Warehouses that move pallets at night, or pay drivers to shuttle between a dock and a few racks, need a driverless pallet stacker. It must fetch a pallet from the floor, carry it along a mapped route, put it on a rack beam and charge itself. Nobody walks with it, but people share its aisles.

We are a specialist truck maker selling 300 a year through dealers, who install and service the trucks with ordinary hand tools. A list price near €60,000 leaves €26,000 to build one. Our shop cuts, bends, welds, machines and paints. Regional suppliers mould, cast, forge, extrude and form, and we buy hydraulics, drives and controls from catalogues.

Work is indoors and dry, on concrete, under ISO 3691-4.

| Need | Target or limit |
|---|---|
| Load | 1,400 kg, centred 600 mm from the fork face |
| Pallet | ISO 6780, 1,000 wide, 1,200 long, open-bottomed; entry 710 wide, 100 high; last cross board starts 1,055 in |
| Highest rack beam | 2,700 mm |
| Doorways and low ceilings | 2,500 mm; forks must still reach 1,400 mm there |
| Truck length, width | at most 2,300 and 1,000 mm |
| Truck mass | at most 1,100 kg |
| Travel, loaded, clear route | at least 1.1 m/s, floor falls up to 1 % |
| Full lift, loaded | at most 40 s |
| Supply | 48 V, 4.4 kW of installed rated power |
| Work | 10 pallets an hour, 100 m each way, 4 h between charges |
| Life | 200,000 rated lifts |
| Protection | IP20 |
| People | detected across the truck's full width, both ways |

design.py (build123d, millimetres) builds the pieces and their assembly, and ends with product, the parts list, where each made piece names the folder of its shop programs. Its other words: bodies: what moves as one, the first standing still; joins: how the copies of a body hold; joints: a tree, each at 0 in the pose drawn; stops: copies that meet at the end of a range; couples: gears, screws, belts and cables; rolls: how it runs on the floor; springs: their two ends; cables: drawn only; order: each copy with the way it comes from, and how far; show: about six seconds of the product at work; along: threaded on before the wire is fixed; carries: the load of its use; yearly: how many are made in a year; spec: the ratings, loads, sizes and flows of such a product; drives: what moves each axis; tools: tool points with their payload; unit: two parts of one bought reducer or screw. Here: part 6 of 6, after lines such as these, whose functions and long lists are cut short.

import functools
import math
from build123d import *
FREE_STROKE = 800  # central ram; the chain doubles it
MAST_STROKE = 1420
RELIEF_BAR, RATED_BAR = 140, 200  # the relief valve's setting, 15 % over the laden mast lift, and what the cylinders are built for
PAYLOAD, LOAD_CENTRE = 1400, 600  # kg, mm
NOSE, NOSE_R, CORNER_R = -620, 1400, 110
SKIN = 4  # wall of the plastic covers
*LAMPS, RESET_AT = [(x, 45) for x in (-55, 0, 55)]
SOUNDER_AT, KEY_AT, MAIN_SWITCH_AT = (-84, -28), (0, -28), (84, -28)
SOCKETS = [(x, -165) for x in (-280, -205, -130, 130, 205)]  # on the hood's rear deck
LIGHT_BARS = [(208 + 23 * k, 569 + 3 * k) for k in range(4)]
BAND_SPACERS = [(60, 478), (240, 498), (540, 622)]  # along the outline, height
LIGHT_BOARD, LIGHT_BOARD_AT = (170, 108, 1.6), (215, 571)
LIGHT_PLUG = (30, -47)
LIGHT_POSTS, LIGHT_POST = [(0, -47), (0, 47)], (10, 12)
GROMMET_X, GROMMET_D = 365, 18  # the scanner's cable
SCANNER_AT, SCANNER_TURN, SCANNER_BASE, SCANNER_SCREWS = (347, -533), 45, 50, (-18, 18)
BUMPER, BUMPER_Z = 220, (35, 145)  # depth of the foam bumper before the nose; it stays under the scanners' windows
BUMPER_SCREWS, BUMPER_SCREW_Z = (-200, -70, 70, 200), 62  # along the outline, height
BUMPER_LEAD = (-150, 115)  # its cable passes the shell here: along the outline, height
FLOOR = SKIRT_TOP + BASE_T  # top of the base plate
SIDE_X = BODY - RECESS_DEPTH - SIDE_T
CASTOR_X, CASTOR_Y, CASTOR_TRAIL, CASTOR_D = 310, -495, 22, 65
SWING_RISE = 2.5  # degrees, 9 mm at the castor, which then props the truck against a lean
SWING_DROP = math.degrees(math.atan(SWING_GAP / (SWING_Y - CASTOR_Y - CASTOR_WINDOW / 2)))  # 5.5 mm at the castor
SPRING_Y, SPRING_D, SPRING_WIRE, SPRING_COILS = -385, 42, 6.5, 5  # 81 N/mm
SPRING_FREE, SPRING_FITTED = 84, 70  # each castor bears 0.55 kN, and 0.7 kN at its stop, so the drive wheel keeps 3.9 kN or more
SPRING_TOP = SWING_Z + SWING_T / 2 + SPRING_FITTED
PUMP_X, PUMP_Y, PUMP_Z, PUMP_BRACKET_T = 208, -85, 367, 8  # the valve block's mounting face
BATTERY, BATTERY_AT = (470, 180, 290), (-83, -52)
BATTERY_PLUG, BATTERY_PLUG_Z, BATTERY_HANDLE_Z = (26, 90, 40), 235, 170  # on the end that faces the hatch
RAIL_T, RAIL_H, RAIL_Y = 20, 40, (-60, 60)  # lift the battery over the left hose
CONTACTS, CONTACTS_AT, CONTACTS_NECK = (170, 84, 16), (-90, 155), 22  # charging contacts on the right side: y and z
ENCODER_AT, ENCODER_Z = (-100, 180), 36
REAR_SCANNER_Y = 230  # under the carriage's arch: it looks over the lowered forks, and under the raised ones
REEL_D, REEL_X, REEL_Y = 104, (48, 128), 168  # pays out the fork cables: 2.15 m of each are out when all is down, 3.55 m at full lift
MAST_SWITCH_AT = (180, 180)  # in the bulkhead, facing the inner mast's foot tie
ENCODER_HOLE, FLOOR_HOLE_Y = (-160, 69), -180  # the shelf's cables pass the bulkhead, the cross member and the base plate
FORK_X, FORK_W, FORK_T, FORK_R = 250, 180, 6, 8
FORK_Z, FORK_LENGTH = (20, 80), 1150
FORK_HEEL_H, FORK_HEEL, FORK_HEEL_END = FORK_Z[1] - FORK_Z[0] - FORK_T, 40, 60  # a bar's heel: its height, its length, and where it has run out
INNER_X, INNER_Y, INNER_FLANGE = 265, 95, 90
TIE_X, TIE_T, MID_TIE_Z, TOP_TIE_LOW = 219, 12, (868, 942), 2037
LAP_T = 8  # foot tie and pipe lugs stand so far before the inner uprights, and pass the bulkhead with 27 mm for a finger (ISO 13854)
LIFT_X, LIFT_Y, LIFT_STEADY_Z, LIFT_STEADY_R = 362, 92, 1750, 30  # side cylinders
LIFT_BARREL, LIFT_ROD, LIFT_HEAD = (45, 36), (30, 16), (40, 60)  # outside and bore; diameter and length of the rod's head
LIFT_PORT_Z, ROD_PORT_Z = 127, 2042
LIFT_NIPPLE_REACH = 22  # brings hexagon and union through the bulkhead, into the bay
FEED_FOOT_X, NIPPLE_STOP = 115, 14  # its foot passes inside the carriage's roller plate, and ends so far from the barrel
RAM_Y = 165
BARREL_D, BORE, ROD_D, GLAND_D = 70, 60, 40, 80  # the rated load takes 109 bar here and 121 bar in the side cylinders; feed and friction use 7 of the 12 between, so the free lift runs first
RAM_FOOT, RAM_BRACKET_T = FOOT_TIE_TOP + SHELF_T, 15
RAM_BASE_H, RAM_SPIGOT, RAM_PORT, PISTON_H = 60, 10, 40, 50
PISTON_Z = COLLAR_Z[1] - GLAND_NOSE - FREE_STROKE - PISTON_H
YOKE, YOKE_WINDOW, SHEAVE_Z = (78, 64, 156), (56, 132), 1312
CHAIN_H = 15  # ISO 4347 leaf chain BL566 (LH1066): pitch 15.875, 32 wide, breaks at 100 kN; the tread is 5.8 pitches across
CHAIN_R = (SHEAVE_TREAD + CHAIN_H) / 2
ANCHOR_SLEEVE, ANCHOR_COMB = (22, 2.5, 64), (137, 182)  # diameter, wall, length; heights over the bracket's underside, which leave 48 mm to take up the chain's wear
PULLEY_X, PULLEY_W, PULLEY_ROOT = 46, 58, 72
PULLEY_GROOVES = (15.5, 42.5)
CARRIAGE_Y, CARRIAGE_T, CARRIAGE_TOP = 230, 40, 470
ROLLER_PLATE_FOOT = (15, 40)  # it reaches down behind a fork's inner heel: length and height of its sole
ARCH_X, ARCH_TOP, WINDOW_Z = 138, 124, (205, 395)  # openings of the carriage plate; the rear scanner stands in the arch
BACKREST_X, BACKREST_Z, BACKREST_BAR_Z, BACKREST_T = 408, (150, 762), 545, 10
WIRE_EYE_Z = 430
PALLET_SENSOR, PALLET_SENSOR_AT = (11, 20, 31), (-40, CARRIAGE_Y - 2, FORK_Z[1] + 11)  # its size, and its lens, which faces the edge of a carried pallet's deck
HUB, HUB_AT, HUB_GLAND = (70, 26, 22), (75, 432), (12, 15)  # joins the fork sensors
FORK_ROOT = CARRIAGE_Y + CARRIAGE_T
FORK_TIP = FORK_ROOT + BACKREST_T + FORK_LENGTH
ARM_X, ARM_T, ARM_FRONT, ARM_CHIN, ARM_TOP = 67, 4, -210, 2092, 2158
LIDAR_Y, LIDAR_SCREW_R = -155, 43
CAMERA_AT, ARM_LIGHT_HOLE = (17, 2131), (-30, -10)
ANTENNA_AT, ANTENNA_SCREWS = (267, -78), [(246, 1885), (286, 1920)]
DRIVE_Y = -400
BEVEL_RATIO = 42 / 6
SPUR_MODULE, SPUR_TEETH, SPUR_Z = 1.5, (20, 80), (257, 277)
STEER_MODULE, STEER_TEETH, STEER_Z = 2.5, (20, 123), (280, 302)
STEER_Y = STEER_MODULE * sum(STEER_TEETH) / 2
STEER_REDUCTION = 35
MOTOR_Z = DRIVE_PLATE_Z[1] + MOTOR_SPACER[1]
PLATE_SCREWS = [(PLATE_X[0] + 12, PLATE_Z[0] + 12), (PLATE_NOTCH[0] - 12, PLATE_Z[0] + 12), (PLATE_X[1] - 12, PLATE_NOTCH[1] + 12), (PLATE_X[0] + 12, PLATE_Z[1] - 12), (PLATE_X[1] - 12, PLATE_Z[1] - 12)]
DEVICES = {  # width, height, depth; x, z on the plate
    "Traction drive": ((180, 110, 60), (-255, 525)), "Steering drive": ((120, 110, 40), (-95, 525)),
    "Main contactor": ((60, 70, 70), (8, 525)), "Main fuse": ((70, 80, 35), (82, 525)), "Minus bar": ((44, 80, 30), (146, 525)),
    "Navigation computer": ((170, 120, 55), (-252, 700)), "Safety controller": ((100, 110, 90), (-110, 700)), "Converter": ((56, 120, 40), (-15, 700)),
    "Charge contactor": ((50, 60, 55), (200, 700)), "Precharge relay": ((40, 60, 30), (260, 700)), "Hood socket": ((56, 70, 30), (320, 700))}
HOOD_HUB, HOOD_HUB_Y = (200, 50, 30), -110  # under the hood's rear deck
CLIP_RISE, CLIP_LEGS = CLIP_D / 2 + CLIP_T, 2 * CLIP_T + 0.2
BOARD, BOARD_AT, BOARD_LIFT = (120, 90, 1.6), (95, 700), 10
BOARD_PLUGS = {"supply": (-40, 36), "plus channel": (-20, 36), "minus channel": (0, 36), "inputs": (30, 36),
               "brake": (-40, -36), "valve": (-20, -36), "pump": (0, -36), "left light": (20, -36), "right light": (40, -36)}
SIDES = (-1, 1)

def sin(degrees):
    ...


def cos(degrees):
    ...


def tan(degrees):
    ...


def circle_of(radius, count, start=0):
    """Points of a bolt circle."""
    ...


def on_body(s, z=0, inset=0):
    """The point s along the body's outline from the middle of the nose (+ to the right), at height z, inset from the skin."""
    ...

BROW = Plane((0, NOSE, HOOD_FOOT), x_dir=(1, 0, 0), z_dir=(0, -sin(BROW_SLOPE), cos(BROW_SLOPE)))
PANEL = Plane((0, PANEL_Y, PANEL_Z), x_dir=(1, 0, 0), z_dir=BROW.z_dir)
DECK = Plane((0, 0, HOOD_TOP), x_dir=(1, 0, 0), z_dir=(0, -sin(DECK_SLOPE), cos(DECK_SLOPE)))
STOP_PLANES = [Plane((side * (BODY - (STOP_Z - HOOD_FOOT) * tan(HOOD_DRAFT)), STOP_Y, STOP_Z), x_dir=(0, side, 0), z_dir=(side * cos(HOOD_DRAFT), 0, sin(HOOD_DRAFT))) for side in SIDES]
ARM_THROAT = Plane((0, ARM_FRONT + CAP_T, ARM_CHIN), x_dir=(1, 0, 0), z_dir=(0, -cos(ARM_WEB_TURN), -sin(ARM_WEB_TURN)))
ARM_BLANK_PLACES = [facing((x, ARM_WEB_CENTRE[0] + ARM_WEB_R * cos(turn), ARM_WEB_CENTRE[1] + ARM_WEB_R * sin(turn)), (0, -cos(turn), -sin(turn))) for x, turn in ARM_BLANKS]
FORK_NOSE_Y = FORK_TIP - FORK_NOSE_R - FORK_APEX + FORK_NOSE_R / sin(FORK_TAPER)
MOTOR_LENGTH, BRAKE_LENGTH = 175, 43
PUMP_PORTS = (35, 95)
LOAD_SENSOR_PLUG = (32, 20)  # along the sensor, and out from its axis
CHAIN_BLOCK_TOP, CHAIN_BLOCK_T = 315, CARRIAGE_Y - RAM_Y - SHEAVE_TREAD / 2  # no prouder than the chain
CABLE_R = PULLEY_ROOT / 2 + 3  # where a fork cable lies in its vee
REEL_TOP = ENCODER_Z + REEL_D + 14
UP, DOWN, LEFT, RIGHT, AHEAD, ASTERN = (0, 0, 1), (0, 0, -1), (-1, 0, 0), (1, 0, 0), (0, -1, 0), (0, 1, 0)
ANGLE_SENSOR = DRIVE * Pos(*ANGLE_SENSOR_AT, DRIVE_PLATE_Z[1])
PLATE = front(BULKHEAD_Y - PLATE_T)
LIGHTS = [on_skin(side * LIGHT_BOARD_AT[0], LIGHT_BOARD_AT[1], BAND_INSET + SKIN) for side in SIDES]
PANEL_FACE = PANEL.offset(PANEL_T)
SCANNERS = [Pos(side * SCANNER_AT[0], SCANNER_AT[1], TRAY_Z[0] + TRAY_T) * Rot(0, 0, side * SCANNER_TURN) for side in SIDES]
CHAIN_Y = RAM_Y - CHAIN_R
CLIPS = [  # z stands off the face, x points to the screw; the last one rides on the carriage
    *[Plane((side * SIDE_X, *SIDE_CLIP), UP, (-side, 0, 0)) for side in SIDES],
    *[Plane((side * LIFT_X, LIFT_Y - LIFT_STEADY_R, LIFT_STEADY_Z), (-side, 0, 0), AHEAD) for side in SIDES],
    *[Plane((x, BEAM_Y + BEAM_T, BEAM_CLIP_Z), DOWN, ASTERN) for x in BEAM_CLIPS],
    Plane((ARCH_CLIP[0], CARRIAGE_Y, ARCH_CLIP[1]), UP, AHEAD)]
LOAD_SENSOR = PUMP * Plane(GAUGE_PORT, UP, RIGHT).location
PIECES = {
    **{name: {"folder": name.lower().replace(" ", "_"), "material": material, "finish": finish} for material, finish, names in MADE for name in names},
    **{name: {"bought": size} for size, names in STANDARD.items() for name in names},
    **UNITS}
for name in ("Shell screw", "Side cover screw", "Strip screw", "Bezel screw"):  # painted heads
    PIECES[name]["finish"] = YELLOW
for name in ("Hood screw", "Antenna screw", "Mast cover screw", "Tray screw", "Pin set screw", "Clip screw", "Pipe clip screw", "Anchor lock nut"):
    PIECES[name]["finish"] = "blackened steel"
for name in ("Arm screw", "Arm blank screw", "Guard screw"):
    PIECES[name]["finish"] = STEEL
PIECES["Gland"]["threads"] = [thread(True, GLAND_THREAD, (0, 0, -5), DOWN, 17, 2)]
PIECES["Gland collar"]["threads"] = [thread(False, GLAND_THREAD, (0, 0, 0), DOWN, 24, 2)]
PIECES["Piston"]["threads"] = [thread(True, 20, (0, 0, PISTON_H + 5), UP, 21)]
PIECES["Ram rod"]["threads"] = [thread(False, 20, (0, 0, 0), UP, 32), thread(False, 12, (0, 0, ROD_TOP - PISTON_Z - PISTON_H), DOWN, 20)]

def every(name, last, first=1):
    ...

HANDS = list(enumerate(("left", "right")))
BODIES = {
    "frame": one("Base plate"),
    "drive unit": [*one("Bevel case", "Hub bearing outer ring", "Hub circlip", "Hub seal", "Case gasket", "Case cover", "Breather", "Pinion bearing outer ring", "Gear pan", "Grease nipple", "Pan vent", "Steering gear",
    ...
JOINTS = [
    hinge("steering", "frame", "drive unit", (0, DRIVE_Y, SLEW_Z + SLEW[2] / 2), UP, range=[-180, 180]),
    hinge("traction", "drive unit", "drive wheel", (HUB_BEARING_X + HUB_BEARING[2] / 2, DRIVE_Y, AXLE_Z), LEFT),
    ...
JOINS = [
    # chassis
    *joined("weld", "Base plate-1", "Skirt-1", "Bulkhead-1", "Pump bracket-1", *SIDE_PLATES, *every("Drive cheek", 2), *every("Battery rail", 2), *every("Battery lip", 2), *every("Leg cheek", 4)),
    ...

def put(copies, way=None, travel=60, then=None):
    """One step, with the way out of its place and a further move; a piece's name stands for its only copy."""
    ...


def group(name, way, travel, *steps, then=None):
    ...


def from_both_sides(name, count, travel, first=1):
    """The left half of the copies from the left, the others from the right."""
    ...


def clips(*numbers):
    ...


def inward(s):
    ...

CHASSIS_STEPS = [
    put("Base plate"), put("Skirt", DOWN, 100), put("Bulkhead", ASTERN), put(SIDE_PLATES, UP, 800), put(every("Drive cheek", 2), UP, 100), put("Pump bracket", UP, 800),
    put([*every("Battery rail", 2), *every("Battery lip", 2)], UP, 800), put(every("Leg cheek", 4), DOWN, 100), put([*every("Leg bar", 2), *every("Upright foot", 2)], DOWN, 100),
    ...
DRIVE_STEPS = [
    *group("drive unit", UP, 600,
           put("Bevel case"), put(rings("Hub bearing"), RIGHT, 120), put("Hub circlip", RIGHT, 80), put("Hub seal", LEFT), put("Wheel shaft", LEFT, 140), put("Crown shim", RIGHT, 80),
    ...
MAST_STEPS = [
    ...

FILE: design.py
    put(every("Guard plate", 2), AHEAD), put(every("Guard screw", 4), AHEAD),
    *group("crossbeam", AHEAD, 60, put("Crossbeam"), put(every("Beam foot", 2), ASTERN), *clips(5, 6)), put(every("Beam bolt", 6), AHEAD, 50, (0, 0, 300)),
    *group("arm", AHEAD, 100, put("Arm web"), *from_both_sides("Arm side", 2, 60), put("Arm back", ASTERN), put("Arm cap", UP, 100), put("Arm light", ARM_THROAT.z_dir, 30),
           *[put(f"Arm blank screw-{k}", place.z_axis.direction, 20) for k, place in enumerate(ARM_BLANK_PLACES, 1)],
           put("Camera", AHEAD), put("Lidar", UP), put(every("Lidar screw", 4), UP, 80)),
    put(every("Arm screw", 4), AHEAD, 100), put("Antenna", AHEAD), put(every("Antenna screw", 2), AHEAD)]
BAY_STEPS = [
    *group("power unit", UP, 750, put("Oil tank"), put("Valve block", UP), put("Pump motor", UP), put(every("Pump tie screw", 4), UP, 200)),
    put(every("Pump bolt", 2), LEFT), put(every("Pump nipple", 2), AHEAD), put("Load sensor", RIGHT),
    *group("electronics", AHEAD, 60, put("Electronics plate"), put(list(DEVICES), AHEAD), put(every("Device screw", 2 * len(DEVICES)), AHEAD, 120),
           put(every("Standoff", 4), AHEAD), put("Output board", AHEAD), put(every("Board screw", 4), AHEAD), then=(0, 0, 450)),
    put(every("Plate screw", len(PLATE_SCREWS)), AHEAD, 120), put("Battery", LEFT, 650), put(every("Battery screw", 2), UP, 100), put("Battery stop", LEFT), put("Battery stop screw", LEFT),
    *[step for k, hand in HANDS for step in group(f"{hand} scanner", (SIDES[k], 0, 0), 150, put(f"Pocket wall-{k + 1}"), put(every("Pocket plate", 2 * k + 2, 2 * k + 1), AHEAD, 200),
                                                     put(f"Grommet-{k + 1}", AHEAD, 20), put(f"Scanner-{k + 1}", AHEAD, 150), put(every("Scanner screw", 2 * k + 2, 2 * k + 1), DOWN))],
    *from_both_sides("Tray screw", 4, 150), *group("panel bracket", UP, 300, put("Panel bracket"), put(every("Bracket nut", 4), -PANEL.z_dir, 20), *from_both_sides("Bracket leg", 2, 60)), put(every("Bracket screw", 4), UP)]
COVER_STEPS = [
    *[step for k, hand in HANDS for step in group(f"{hand} mast cover", (SIDES[k], 0, 0), 120, put(f"Mast cover-{k + 1}"), put(every("Strip nut", 3 * k + 3, 3 * k + 1), (-SIDES[k], 0, 0), 20))],
    put(every("Mast cover screw", 6), ASTERN), *group("deck", AHEAD, 60, put("Deck"), put(every("Deck nut", 4), -DECK.z_dir, 20)), put(every("Deck screw", 3), AHEAD, 120),
    *group("front shell", AHEAD, 500,
           put("Front shell"), *[put(f"Band spacer-{k}", inward(s), 30) for k, s in enumerate((side * s for side in SIDES for s, _ in BAND_SPACERS), 1)],
           *[put(every("Shell spacer", 2 * k + 2, 2 * k + 1), (-SIDES[k], 0, 0), 30) for k in range(2)],
           *group("light band", UP, 200, put("Light band"),
                  *[put(f"{hand.title()} light hook", -inward(SIDES[k] * 240), 30) for k, hand in HANDS],
                  *[put(f"Light bar-{k}", -inward(s), 30) for k, s in enumerate((side * s for side in SIDES for s, _ in LIGHT_BARS), 1)],
                  *[put(copies, -plane.z_dir, 30) for k, plane in enumerate(LIGHTS) for copies in (every("Light post", 2 * k + 2, 2 * k + 1), f"Light board-{k + 1}", every("Light screw", 2 * k + 2, 2 * k + 1))])),
    *group("hood", BROW.z_dir, 200,
           put("Hood"), put("Panel", PANEL.z_dir), put([*every("Lamp", 2), "Sounder", "Key switch", "Main switch"], PANEL.z_dir), put(["Reset body", "Reset cap"], PANEL.z_dir), put(every("Panel nut", 6), -PANEL.z_dir),
           put(every("Service socket", len(SOCKETS)), DECK.z_dir), put(every("Socket nut", len(SOCKETS)), -DECK.z_dir), put("Hood hub", -DECK.z_dir),
           *[step for k, plane in enumerate(STOP_PLANES, 1) for step in (put(f"Stop ring-{k}", plane.z_dir), put([f"Stop body-{k}", f"Stop head-{k}"], plane.z_dir), put(f"Stop nut-{k}", -plane.z_dir))]),
    put("Bezel", PANEL.z_dir), put(every("Bezel screw", 4), PANEL.z_dir), put(every("Hood screw", 4), DECK.z_dir),
    put("Left side cover", LEFT), put("Right side cover", RIGHT), *from_both_sides("Shell screw", 4, 40), *from_both_sides("Side cover screw", 8, 40), *from_both_sides("Strip screw", 6, 40),
    put("Nose bumper", AHEAD), *[put(f"Bumper screw-{k}", inward(s), 40) for k, s in enumerate(BUMPER_SCREWS, 1)]]


# ---- Cables, hoses and the chain
def lead(d, finish, *route):
    """A cable round corners (x, y, z), bent to 3.2 diameters. It starts on the frame; a body's name says what carries the corners after it."""
    body, corners = "frame", []
    for item in route:
        if isinstance(item, str):
            body = item
        else:
            corners.append((body, Vector(item)))
    ways = [(b - a).normalized() for (_, a), (_, b) in zip(corners, corners[1:])]
    through = [(*corners[0], ways[0])]
    for (body, corner), a, b in zip(corners[1:-1], ways, ways[1:]):
        setback = 3.2 * d * tan(a.get_angle(b) / 2)
        through += [(body, corner - a * setback, a), (body, corner + b * setback, b)] if setback > 0.5 else [(body, corner, a)]
    through.append((*corners[-1], ways[-1]))
    return {"d": d, "finish": finish, "through": [[body, list(point), list(way)] for body, point, way in through]}


def plug(device, row, dx, y):
    """The last two corners of a cable that is plugged into a device's lower (-1) or upper (1) row, from a lane at y."""
    (_, height, depth), (x, z) = DEVICES[device]
    z += row * (height / 2 - 15)
    return (x + dx, y, z), (x + dx, PLATE.origin.Y - depth - 10, z)


def board_plug(name, y):
    x, z = BOARD_AT[0] + BOARD_PLUGS[name][0], BOARD_AT[1] + BOARD_PLUGS[name][1]
    return (x, y, z), (x, PLATE.origin.Y - BOARD_LIFT - BOARD[2], z)


def tail(plane, spot, depth=40, length=25):
    """The first two corners of a cable behind a panel unit."""
    return plane.from_local_coords((*spot, -depth)), plane.from_local_coords((*spot, -depth - length))


def link(d, finish, a, b):
    return lead(d, finish, *a[::-1], *b)


def battery_pole(dy, z):
    """The first two corners of a cable that rises from the battery's plug."""
    x, y = BATTERY_AT[0] - (BATTERY[0] + BATTERY_PLUG[0]) / 2, BATTERY_AT[1] + dy
    return (x, y, FLOOR + RAIL_H + BATTERY_PLUG_Z + BATTERY_PLUG[2]), (x, y, z)


def hood_hub(x, dy=0, length=24):
    """The last two corners of a cable that is plugged into the hood's hub."""
    return tail(DECK, (x, HOOD_HUB_Y + dy), SKIN + HOOD_HUB[2], length)[::-1]


def under_floor(k, start, device, row, dx):
    """From the shelf in the mast's foot, through the bushes in bulkhead and base plate. k: its place among the four cables there."""
    (u, v), (x, z) = circle_of(4, 4, 45)[k], ENCODER_HOLE
    lane = FLOOR_HOLE_Y - v
    return lead(5, SIGNAL, start, (start[0], 86 + 5 * k, z + v), (x + u, 86 + 5 * k, z + v), (x + u, lane, z + v), (x + u, lane, 600), *plug(device, row, dx, lane))


def over_wheel(x, radius):
    """Points of the ram, half way round its sheave or pulley."""
    return [["ram", [x, RAM_Y - radius * cos(a), SHEAVE_Z + radius * sin(a)], [0, sin(a), cos(a)]] for a in range(0, 181, 45)]


def in_clip(k, across=0, along=0):
    """A point in the loop of a cable clip: toward its screw, and along the cables."""
    return CLIPS[k - 1].from_local_coords((across, along, CLIP_RISE))


def up_the_mast(d, x, place, dx, *end):
    """From the computer, inside the left mast cover and behind the crossbeam, into the arm. place: where it lies across its clips."""
    side, steady, beam = in_clip(1, place), in_clip(3, place), in_clip(5, place)
    y, lane = 32 + x, -60 + x
    return lead(d, SIGNAL, *plug(COMPUTER, -1, dx, lane)[::-1], (side.X, lane, side.Z), (side.X, y, side.Z), (side.X, y, 900), steady - (0, 0, 60), steady + (0, 0, 10), (steady.X, y, 1790), (-RISER_X, y, 1790),
                (-RISER_X, y, beam.Z), (-300, beam.Y, beam.Z), (x, beam.Y, beam.Z), (x, -42, 1955), (x, -58, 2000), (x, -80, 2045), *end)


def fork_cable(k):
    """The reel keeps it taut up the mast and over the pulley to the carriage, and pays out the mast's stroke."""
    x = PULLEY_X + PULLEY_GROOVES[k]
    return {"d": 5, "finish": SIGNAL, "through": [["frame", [x, RAM_Y - CABLE_R, REEL_TOP], list(UP)], *over_wheel(x, CABLE_R),
                                                  ["carriage", [x, CARRIAGE_Y - HUB[2] / 2, HUB_AT[1] + HUB[1] / 2 + HUB_GLAND[1]], list(DOWN)]]}


def tip_lead(side, dx):
    """From a fork's tip, in the gap above its inner bar, where the leg can't chafe it; then past the heel, under the roller plate and round the arch, out of the scanner's view."""
    gap, x, z = side * (FORK_X - 70), side * (FORK_X - 61), (sum(FORK_Z) - FORK_T) / 2
    jamb, (_, y, over) = side * (ARCH_X + 3), in_clip(7, 2.5)
    heel, under = FORK_ROOT + FORK_HEEL_END, ROLLER_PLATE_FOOT[1] - 12
    return lead(4, SIGNAL, "carriage", (side * FORK_X, FORK_TIP - 45.5, z), (side * FORK_X, FORK_TIP - 70, z), (gap, FORK_NOSE_Y - 40, 69), (gap, heel + 20, 69), (x, heel, 69), (x, heel - 20, 55),
                (x, y - 3, 55), (x, y - 3, under), (jamb, y + 3, under), (jamb, y + 3, over), (HUB_AT[0] + dx, y, over), (HUB_AT[0] + dx, y, HUB_AT[1] - HUB[1] / 2))


PLUS, MINUS, MOTOR, SIGNAL, HOSE = "red plastic", "black plastic", "orange plastic", "black rubber", "black rubber"
COMPUTER, SAFETY, CONVERTER, CONTACTOR, FUSE = "Navigation computer", "Safety controller", "Converter", "Main contactor", "Main fuse"
TRACTION_DRIVE, STEERING_DRIVE, MINUS_BAR, CHARGE, PRECHARGE, HOOD_SOCKET = "Traction drive", "Steering drive", "Minus bar", "Charge contactor", "Precharge relay", "Hood socket"
LIGHT_BACKS = [plane.offset(-LIGHT_POST[1] - LIGHT_BOARD[2]) for plane in LIGHTS]
RISER_X = 313
BRAKE_Z = MOTOR_Z + MOTOR_LENGTH
LIFT_UNION_Y = LIFT_Y - LIFT_BARREL[0] / 2 - LIFT_NIPPLE_REACH - 19
PALLET_LEAD = Vector(PALLET_SENSOR_AT) + (0, -14, PALLET_SENSOR[2] / 2)
# Rails
#   48 V power: battery, 150 A fuse, main contactor; 25 mm2 to the pump (60 A), 16 mm2 to the traction drive (38 A, 115 A peak), 4 mm2 through a 40 A fuse to the steering drive (10 A, 30 A peak).
#     All return by the minus bar. The precharge relay fills the drives' capacitors through 22 ohm before the main contactor closes.
#     The main switch on the panel opens the battery's own isolating contactor, so that the whole truck is dead without a tool.
#   48 V charging: side contacts, charge contactor, 63 A fuse, battery; 16 mm2, 50 A. The safety controller closes that contactor only at standstill in the dock, so the pads are dead elsewhere.
#   48 V control: battery, 10 A fuse, key switch, converter (3 A).
#   24 V: converter, 10 A; computer, safety controller, output board and both drives' logic, 6 A in all. Encoders and CAN stay alive through every stop.
# Loads
#   Traction motor and encoder: traction drive. Steering motor and encoder: steering drive. Both drives: CAN from the computer, stop request and safe torque off from the safety controller.
#   Brake (1 A), lowering valve (0.8 A), pump relay (0.8 A), both light boards (0.1 A): output board, switched by the computer. The safety controller breaks both poles of these coils, by two cables, and reads the rail back.
#   Both stop buttons: safety controller, which drops the main contactor and the coils, so that a stop cuts drives and pump and applies the brake. It reads both contactors' mirror contacts.
#   Reset button: safety controller. After a stop, and after switching on, nothing moves until it is pressed and let go; the computer keeps its place meanwhile.
#   Nose bumper: safety controller, which takes torque off and applies the brake at a touch.
#   Three scanners and both tip sensors: safety controller. A person in a field makes the drive brake, then torque goes off and the brake comes on; the main contactor stays in.
#     Each corner scanner sees 216 degrees out of its pocket; the rear one 148 degrees with the forks down, and 186 under the raised forks.
#     So the truck travels with its forks raised at least 150, except to enter or leave a pallet.
#     The nose bumper fills the wedge that they miss at the nose. A strip along each flank stays unseen, so the truck sounds for 2 s before it starts, and starts and pivots at 0.3 m/s at its fastest corner.
#   Load sensor: safety controller, which stops the pump and bars travel at 110 % of the rated load; lowering stays free.
#   Traction encoder, steering encoder, height encoder and mast switch: safety controller, which picks the fields by them, and holds the truck to 0.3 m/s with the forks leading or above 0.5 m.
#     It also stops the pump if the mast switch opens before the free lift has ended.
#   Lidar, camera, arm light, antenna, pallet sensor, lamps, sounder and service sockets: computer.
#   All that the hood carries meets in its hub, and leaves by one cable with a service loop and one plug.
CABLES = [
    # 48 V
    lead(11, PLUS, *battery_pole(-20, 460), *plug(FUSE, -1, 0, -72)),
    lead(11, MINUS, *battery_pole(-36, 460), *plug(MINUS_BAR, -1, -10, -88)),
    link(10, PLUS, plug(FUSE, 1, 4, -70), plug(CONTACTOR, 1, 12, -70)),
    link(8, PLUS, plug(CONTACTOR, -1, -6, -62), plug(TRACTION_DRIVE, -1, 70, -62)),
    link(4, PLUS, plug(CONTACTOR, -1, 21, -50), plug(FUSE, -1, -22, -50)),
    link(4, PLUS, plug(FUSE, 1, -24, -52), plug(STEERING_DRIVE, -1, 45, -52)),
    lead(10, PLUS, *plug(CONTACTOR, -1, 10, -125)[::-1], (185, -125, 545), (185, -3, 545), (261, -3, 545), (261, -3, 505)),
    lead(10, MINUS, *plug(MINUS_BAR, 1, 10, -50)[::-1], (205, -50, 600), (289, -3, 590), (289, -3, 505)),
    link(8, MINUS, plug(MINUS_BAR, -1, 2, -104), plug(TRACTION_DRIVE, -1, 45, -104)),
    link(4, MINUS, plug(MINUS_BAR, -1, 12, -116), plug(STEERING_DRIVE, -1, 30, -116)),
    link(3, PLUS, plug(FUSE, 1, 16, -45), plug(PRECHARGE, -1, -8, -45)),
    link(3, PLUS, plug(PRECHARGE, -1, 8, -55), plug(CONTACTOR, -1, -18, -55)),
    lead(8, PLUS, (SIDE_X - 2, CONTACTS_AT[0] - 5, CONTACTS_AT[1]), (355, CONTACTS_AT[0] - 5, CONTACTS_AT[1]), (355, CONTACTS_AT[0] - 5, 640), *plug(CHARGE, -1, 10, CONTACTS_AT[0] - 5)),
    link(8, PLUS, plug(CHARGE, -1, -10, -80), plug(FUSE, -1, 20, -80)),
    lead(8, MINUS, (SIDE_X - 2, CONTACTS_AT[0] + 5, CONTACTS_AT[1]), (355, CONTACTS_AT[0] + 5, CONTACTS_AT[1]), (355, CONTACTS_AT[0] + 5, 600), (200, CONTACTS_AT[0] + 5, 600), *plug(MINUS_BAR, 1, -2, CONTACTS_AT[0] + 5)),
    link(3, PLUS, plug(FUSE, 1, 26, -30), plug(HOOD_SOCKET, -1, -18, -30)),
    link(3, PLUS, plug(HOOD_SOCKET, -1, -10, -88), plug(CONVERTER, -1, -10, -88)),
    link(3, MINUS, plug(MINUS_BAR, 1, -13, -36), plug(CONVERTER, -1, 10, -36)),
    lead(4, SIGNAL, *battery_pole(-8, 610), (150, -112, 610), *plug(HOOD_SOCKET, -1, -2, -112)),
    # motors, encoders and coils
    lead(12, MOTOR, (85, DRIVE_Y, BRAKE_Z - 35), (125, DRIVE_Y, BRAKE_Z - 35), (125, -160, 490), *plug(TRACTION_DRIVE, -1, -50, -160)),
    lead(6, SIGNAL, (-4, DRIVE_Y + 29, BRAKE_Z + 55), (-4, -300, BRAKE_Z + 55), *plug(TRACTION_DRIVE, 1, -50, -120)),
    lead(7, MOTOR, (42, DRIVE_Y + STEER_Y, 515), (75, DRIVE_Y + STEER_Y, 515), (75, -172, 520), (-100, -172, 520), *plug(STEERING_DRIVE, -1, -25, -80)),
    lead(6, SIGNAL, (42, DRIVE_Y + STEER_Y, 553), (70, DRIVE_Y + STEER_Y, 553), (70, -172, 560), *plug(STEERING_DRIVE, 1, 25, -172)),
    lead(4, SIGNAL, (51.5, DRIVE_Y, BRAKE_Z + 23), (90, DRIVE_Y, BRAKE_Z + 23), *board_plug("brake", -150)),
    lead(4, SIGNAL, (303, 10, 385), (303, 10, 405), (345, 10, 405), (345, 10, 600), *board_plug("valve", -50)),
    lead(4, SIGNAL, (247, 8, 460), (225, 8, 460), (225, 8, 610), *board_plug("pump", -30)),
    # 24 V, bus and safety circuit
    link(5, SIGNAL, plug(CONVERTER, 1, -16, -95), plug(COMPUTER, 1, 74, -95)),
    link(5, SIGNAL, plug(CONVERTER, 1, -4, -75), plug(SAFETY, 1, 38, -75)),
    link(5, SIGNAL, plug(CONVERTER, 1, 14, -25), board_plug("supply", -25)),
    link(4, SIGNAL, plug(CONVERTER, -1, -19, -66), plug(TRACTION_DRIVE, 1, 40, -66)),
    link(4, SIGNAL, plug(CONVERTER, -1, 0, -28), plug(STEERING_DRIVE, 1, 48, -28)),
    link(5, SIGNAL, plug(SAFETY, 1, 28, -85), board_plug("plus channel", -85)),
    link(5, SIGNAL, plug(SAFETY, 1, 20, -92), board_plug("minus channel", -92)),
    link(6, SIGNAL, plug(COMPUTER, 1, 64, -105), board_plug("inputs", -105)),
    link(5, SIGNAL, plug(COMPUTER, -1, 66, -75), plug(SAFETY, -1, -41, -75)),
    link(5, SIGNAL, plug(COMPUTER, -1, 0, -45), plug(TRACTION_DRIVE, 1, 0, -45)),
    link(5, SIGNAL, plug(COMPUTER, -1, 55, -45), plug(STEERING_DRIVE, 1, -45, -45)),
    link(4, SIGNAL, plug(SAFETY, -1, -34, -85), plug(TRACTION_DRIVE, 1, 70, -85)),
    link(4, SIGNAL, plug(SAFETY, -1, 22, -70), plug(STEERING_DRIVE, 1, -15, -70)),
    link(4, SIGNAL, plug(SAFETY, -1, 41, -75), plug(CONTACTOR, 1, -16, -75)),
    link(4, SIGNAL, plug(SAFETY, 1, 12, -100), plug(CHARGE, 1, 0, -100)),
    link(4, SIGNAL, plug(SAFETY, 1, 4, -110), plug(PRECHARGE, 1, 0, -110)),
    link(5, SIGNAL, plug(SAFETY, 1, -4, -118), plug(HOOD_SOCKET, -1, 8, -118)),
    link(7, SIGNAL, plug(COMPUTER, 1, 40, -130), plug(HOOD_SOCKET, -1, 17, -130)),
    # what the safety controller measures
    *[lead(5, SIGNAL, *[(place * Pos(0, SCANNER_BASE / 2 + out, 23)).position for out in (0, 25)], (side * GROMMET_X, -455, 190), (side * GROMMET_X, -385, 190), (side * GROMMET_X, -385, 630),
           *plug(SAFETY, -1, side * 4 + 10, -190)) for side, place in zip(SIDES, SCANNERS)],
    lead(5, SIGNAL, (4, DRIVE_Y + 29, BRAKE_Z + 55), (4, -300, BRAKE_Z + 55), *plug(SAFETY, -1, 28, -140)),
    lead(4, SIGNAL, on_body(*BUMPER_LEAD), (-150, -550, BUMPER_LEAD[1]), (-150, -550, 670), *plug(SAFETY, 1, -22, -155)),
    lead(5, SIGNAL, ANGLE_SENSOR.position + (0, 0, 55), ANGLE_SENSOR.position + (0, 0, 280), *plug(SAFETY, -1, -10, -150)),
    lead(4, SIGNAL, (MAST_SWITCH_AT[0], INNER_Y - LAP_T - 48, MAST_SWITCH_AT[1]), (MAST_SWITCH_AT[0], 9, MAST_SWITCH_AT[1]), (MAST_SWITCH_AT[0], 9, 440), (MAST_SWITCH_AT[0], -135, 470), (140, -135, 620),
         *plug(SAFETY, -1, 35, -135)),
    lead(4, SIGNAL, *[(LOAD_SENSOR * Pos(LOAD_SENSOR_PLUG[1] + rise, ahead, LOAD_SENSOR_PLUG[0])).position for rise, ahead in ((0, 0), (190, 0), (190, 90))], *plug(SAFETY, 1, -14, -145)),
    under_floor(1, (ENCODER_AT[0], ENCODER_AT[1] - 40, 63), SAFETY, -1, -26), under_floor(0, (0, REAR_SCANNER_Y - SCANNER_BASE / 2, 63), SAFETY, -1, -18),
    # the hood, lights and sensors
    *[lead(4, SIGNAL, *tail(PANEL_FACE, spot, length=length), *hood_hub(spot[0], -12)) for spot, length in (*[(cap, 25) for cap in (*LAMPS, RESET_AT)], (SOUNDER_AT, 20), (MAIN_SWITCH_AT, 20))],
    lead(4, SIGNAL, *tail(PANEL_FACE, KEY_AT, length=20), *hood_hub(20, -12)),
    *[lead(5, SIGNAL, *tail(plane, (0, 0), 37), *hood_hub(side * 92, 12, 50)) for side, plane in zip(SIDES, STOP_PLANES)],
    *[lead(4, SIGNAL, *tail(DECK, spot, length=20), *hood_hub(spot[0] / 4)) for spot in SOCKETS],
    lead(12, SIGNAL, *hood_hub(70, 12, 120)[::-1], (70, -330, 680), (DEVICES[HOOD_SOCKET][1][0], -330, 680), *plug(HOOD_SOCKET, 1, 0, -150)),
    *[lead(3, SIGNAL, *tail(plane, LIGHT_PLUG, 0), (side * 200, -400, 650), *board_plug(f"{hand} light", -200)) for side, (_, hand), plane in zip(SIDES, HANDS, LIGHT_BACKS)],
    up_the_mast(5, 0, -0.5, -62, (0, -125, 2100), (0, LIDAR_Y, 2115), (0, LIDAR_Y, ARM_TOP - 14)),
    up_the_mast(4, 9, 4, -52, (CAMERA_AT[0], -130, CAMERA_AT[1]), (CAMERA_AT[0], ARM_FRONT + 28, CAMERA_AT[1])),
    up_the_mast(3, -9, -4.5, -72, (-9, -130, 2100), *tail(ARM_THROAT, ARM_LIGHT_HOLE, 0, 22)[::-1]),
    lead(5, SIGNAL, (ANTENNA_AT[0], -75, 1868), (ANTENNA_AT[0], -75, 1840), (RISER_X, 35, 1850), (RISER_X, 35, 1790), (LIFT_X, 35, 1790), in_clip(4) + (0, 0, 10), in_clip(4) - (0, 0, 60), (in_clip(2).X, 32, 900),
         (in_clip(2).X, 32, in_clip(2).Z), (in_clip(2).X, -160, in_clip(2).Z), (-150, -160, in_clip(2).Z), *plug(COMPUTER, -1, 35, -160)),
    # the forks' sensors: both tips by one cable of the reel, the pallet sensor by the other
    under_floor(3, (PULLEY_X + PULLEY_GROOVES[0], REEL_Y - 40, 57), SAFETY, -1, -2), under_floor(2, (PULLEY_X + PULLEY_GROOVES[1], REEL_Y - 40, 57), COMPUTER, -1, 20),
    fork_cable(0), fork_cable(1), tip_lead(-1, -20), tip_lead(1, 20),
    lead(4, SIGNAL, "carriage", PALLET_LEAD, PALLET_LEAD + (0, 0, 8), *[(x, *tuple(in_clip(7, -2.5))[1:]) for x in (PALLET_LEAD.X, HUB_AT[0])], (HUB_AT[0], in_clip(7).Y, HUB_AT[1] - HUB[1] / 2)),
    # the height encoder's draw wire
    lead(1, "steel", (ENCODER_AT[0], ENCODER_AT[1] + 32, ENCODER_Z + 94), "carriage", (ENCODER_AT[0], ENCODER_AT[1] + 32, WIRE_EYE_Z - 15)),
    # hoses of 8 mm bore: the power unit feeds both side cylinders; the right one's hollow rod and the feed pipe lead on to the central cylinder
    lead(14, HOSE, (PUMP_X + PUMP_PORTS[1], PUMP_Y - 79, PUMP_Z), (PUMP_X + PUMP_PORTS[1], -216, PUMP_Z), (LIFT_X, -216, 280), (LIFT_X, -216, LIFT_PORT_Z), (LIFT_X, LIFT_UNION_Y, LIFT_PORT_Z)),

    lead(14, HOSE, (PUMP_X + PUMP_PORTS[0], PUMP_Y - 79, PUMP_Z), (PUMP_X + PUMP_PORTS[0], -216, PUMP_Z), (PUMP_X + PUMP_PORTS[0], -216, LIFT_PORT_Z), (-LIFT_X, -216, LIFT_PORT_Z), (-LIFT_X, LIFT_UNION_Y, LIFT_PORT_Z)),
    *[{"d": CHAIN_H, "finish": "steel", "through": [["inner mast", [x, CHAIN_Y, MID_TIE_Z[0] + ANCHOR_COMB[1]], list(UP)], *over_wheel(x, CHAIN_R), ["carriage", [x, RAM_Y + CHAIN_R, CHAIN_BLOCK_TOP], list(DOWN)]]} for x in (-8.5, 8.5)],
]

RAM_FORCE, MAST_FORCE = (round(RELIEF_BAR / 10 * count * math.pi * d**2 / 4, -2) for count, d in ((1, BORE), (2, LIFT_ROD[0])))
product = {
    "name": "Pallet stacker AGV",
    "yearly": 300,
    "pieces": PIECES,
    "bodies": BODIES,
    "joins": JOINS,
    "joints": JOINTS,
    "stops": [
        {"joint": "mast lift", "at": 0, "between": ["Head plate-1", "Left outer upright-1"]},
        {"joint": "mast lift", "at": MAST_STROKE, "between": ["Lift rod-1", "Lift barrel-1"]},
        {"joint": "free lift", "at": 0, "between": ["Piston-1", "Ram base-1"]},
        {"joint": "free lift", "at": FREE_STROKE, "between": ["Piston-1", "Gland-1"]},
        *[{"joint": f"{hand} castor arm", "at": at, "between": [f"Castor arm-{k + 1}", stop]} for k, hand in HANDS for at, stop in ((-SWING_DROP, "Base plate-1"), (SWING_RISE, f"Spring guide-{k + 1}"))]],
    "springs": [{"copy": f"Castor spring-{k + 1}", "from": ["frame", [SIDES[k] * CASTOR_X, SPRING_Y, SPRING_TOP]],
                 "to": [f"{hand} castor arm", [SIDES[k] * CASTOR_X, SPRING_Y, SPRING_TOP - SPRING_FITTED]]} for k, hand in HANDS],
    "couples": [
        {"follows": "bevel shaft", "drive": "traction", "ratio": BEVEL_RATIO, "between": ["Bevel pinion-1", "Crown wheel-1"], "unit": True},
        {"follows": "traction rotor", "drive": "bevel shaft", "ratio": -SPUR_TEETH[1] / SPUR_TEETH[0], "between": ["Input pinion-1", "Spur wheel-1"]},
        {"follows": "steering pinion", "drive": "steering", "ratio": -STEER_TEETH[1] / STEER_TEETH[0], "between": ["Steering pinion-1", "Steering gear-1"]},
        {"follows": "measuring pinion", "drive": "steering", "ratio": -STEER_TEETH[1] / STEER_TEETH[0], "between": ["Measuring pinion-1", "Steering gear-1"]},
        {"follows": "steering rotor", "drive": "steering pinion", "ratio": STEER_REDUCTION, "between": ["Steering rotor-1", "Reducer output-1"], "unit": True},
        {"follows": "carriage", "drive": "free lift", "ratio": 2, "cable": True}],
    "drives": [
        {"joint": "steering", "by": ["Steering motor-1", "Steering rotor-1"], "rated": 230, "peak": 690, "speed": 84},
        {"joint": "traction", "by": ["Traction motor-1", "Traction rotor-1"], "rated": 125, "peak": 375, "speed": 643, "brake": True, "with": "steering"},
        {"joint": "free lift", "by": ["Ram barrel-1", "Ram rod-1"], "rated": RAM_FORCE, "peak": RAM_FORCE, "speed": 46, "brake": True},  # each lift's brake is the power unit's check valve
        {"joint": "mast lift", "by": ["Lift barrel-1", "Lift rod-1"], "rated": MAST_FORCE, "peak": MAST_FORCE, "speed": 92, "brake": True}],  # both side cylinders together, named by the left one
    "tools": [{"on": "Fork-1", "at": [0, FORK_ROOT + BACKREST_T + LOAD_CENTRE, FORK_Z[1]], "payload_kg": PAYLOAD}],  # both forks carry it
    "rolls": {"along": [0, 1, 0], "driven_by": "traction",
              "wheels": [["traction", "Drive wheel-1"], *[[f"{hand} castor wheel", f"Castor wheels-{k + 1}"] for k, hand in HANDS], *[[f"load roller {k}", f"Load roller-{k}"] for k in range(1, 5)]]},
    "cables": CABLES,
    "order": [*CHASSIS_STEPS, *DRIVE_STEPS, *MAST_STEPS, *BAY_STEPS, *COVER_STEPS],  # each weldment is coated before parts go on it; that and the cables are no steps here
    "show": [
        {"light": True, "seconds": 0.3},
        {"move": {"traction": 400}, "seconds": 1.2},
        {"move": {"free lift": FREE_STROKE}, "seconds": 1.4},
        {"move": {"mast lift": MAST_STROKE}, "seconds": 1.2},
        {"move": {"mast lift": 0}, "seconds": 0.8},
        {"move": {"free lift": 0, "traction": 0}, "seconds": 1},
        {"move": {"steering": 90}, "seconds": 0.6},
        {"move": {"steering": 0}, "seconds": 0.5}],
    "carries": [{"on": every("Fork", 2), "newtons": round(PAYLOAD * 9.81)}],
    "spec": {"size": [878, FORK_TIP - NOSE + BUMPER, 2215],  # the width is taken over the stop buttons
             "grams": 900000,
             "volts": 48, "watts": 4400, "ip": 20, "loads": [{"in": "Ram barrel-1", "bar": RATED_BAR}],
             "flows": [{"of": "oil", "bar": RELIEF_BAR, "in": [BARREL_D / 2 + NIPPLE_STOP - 2, RAM_Y, RAM_FOOT + RAM_PORT], "out": [0, RAM_Y, PISTON_Z - 2], "bore": 10}]},
}
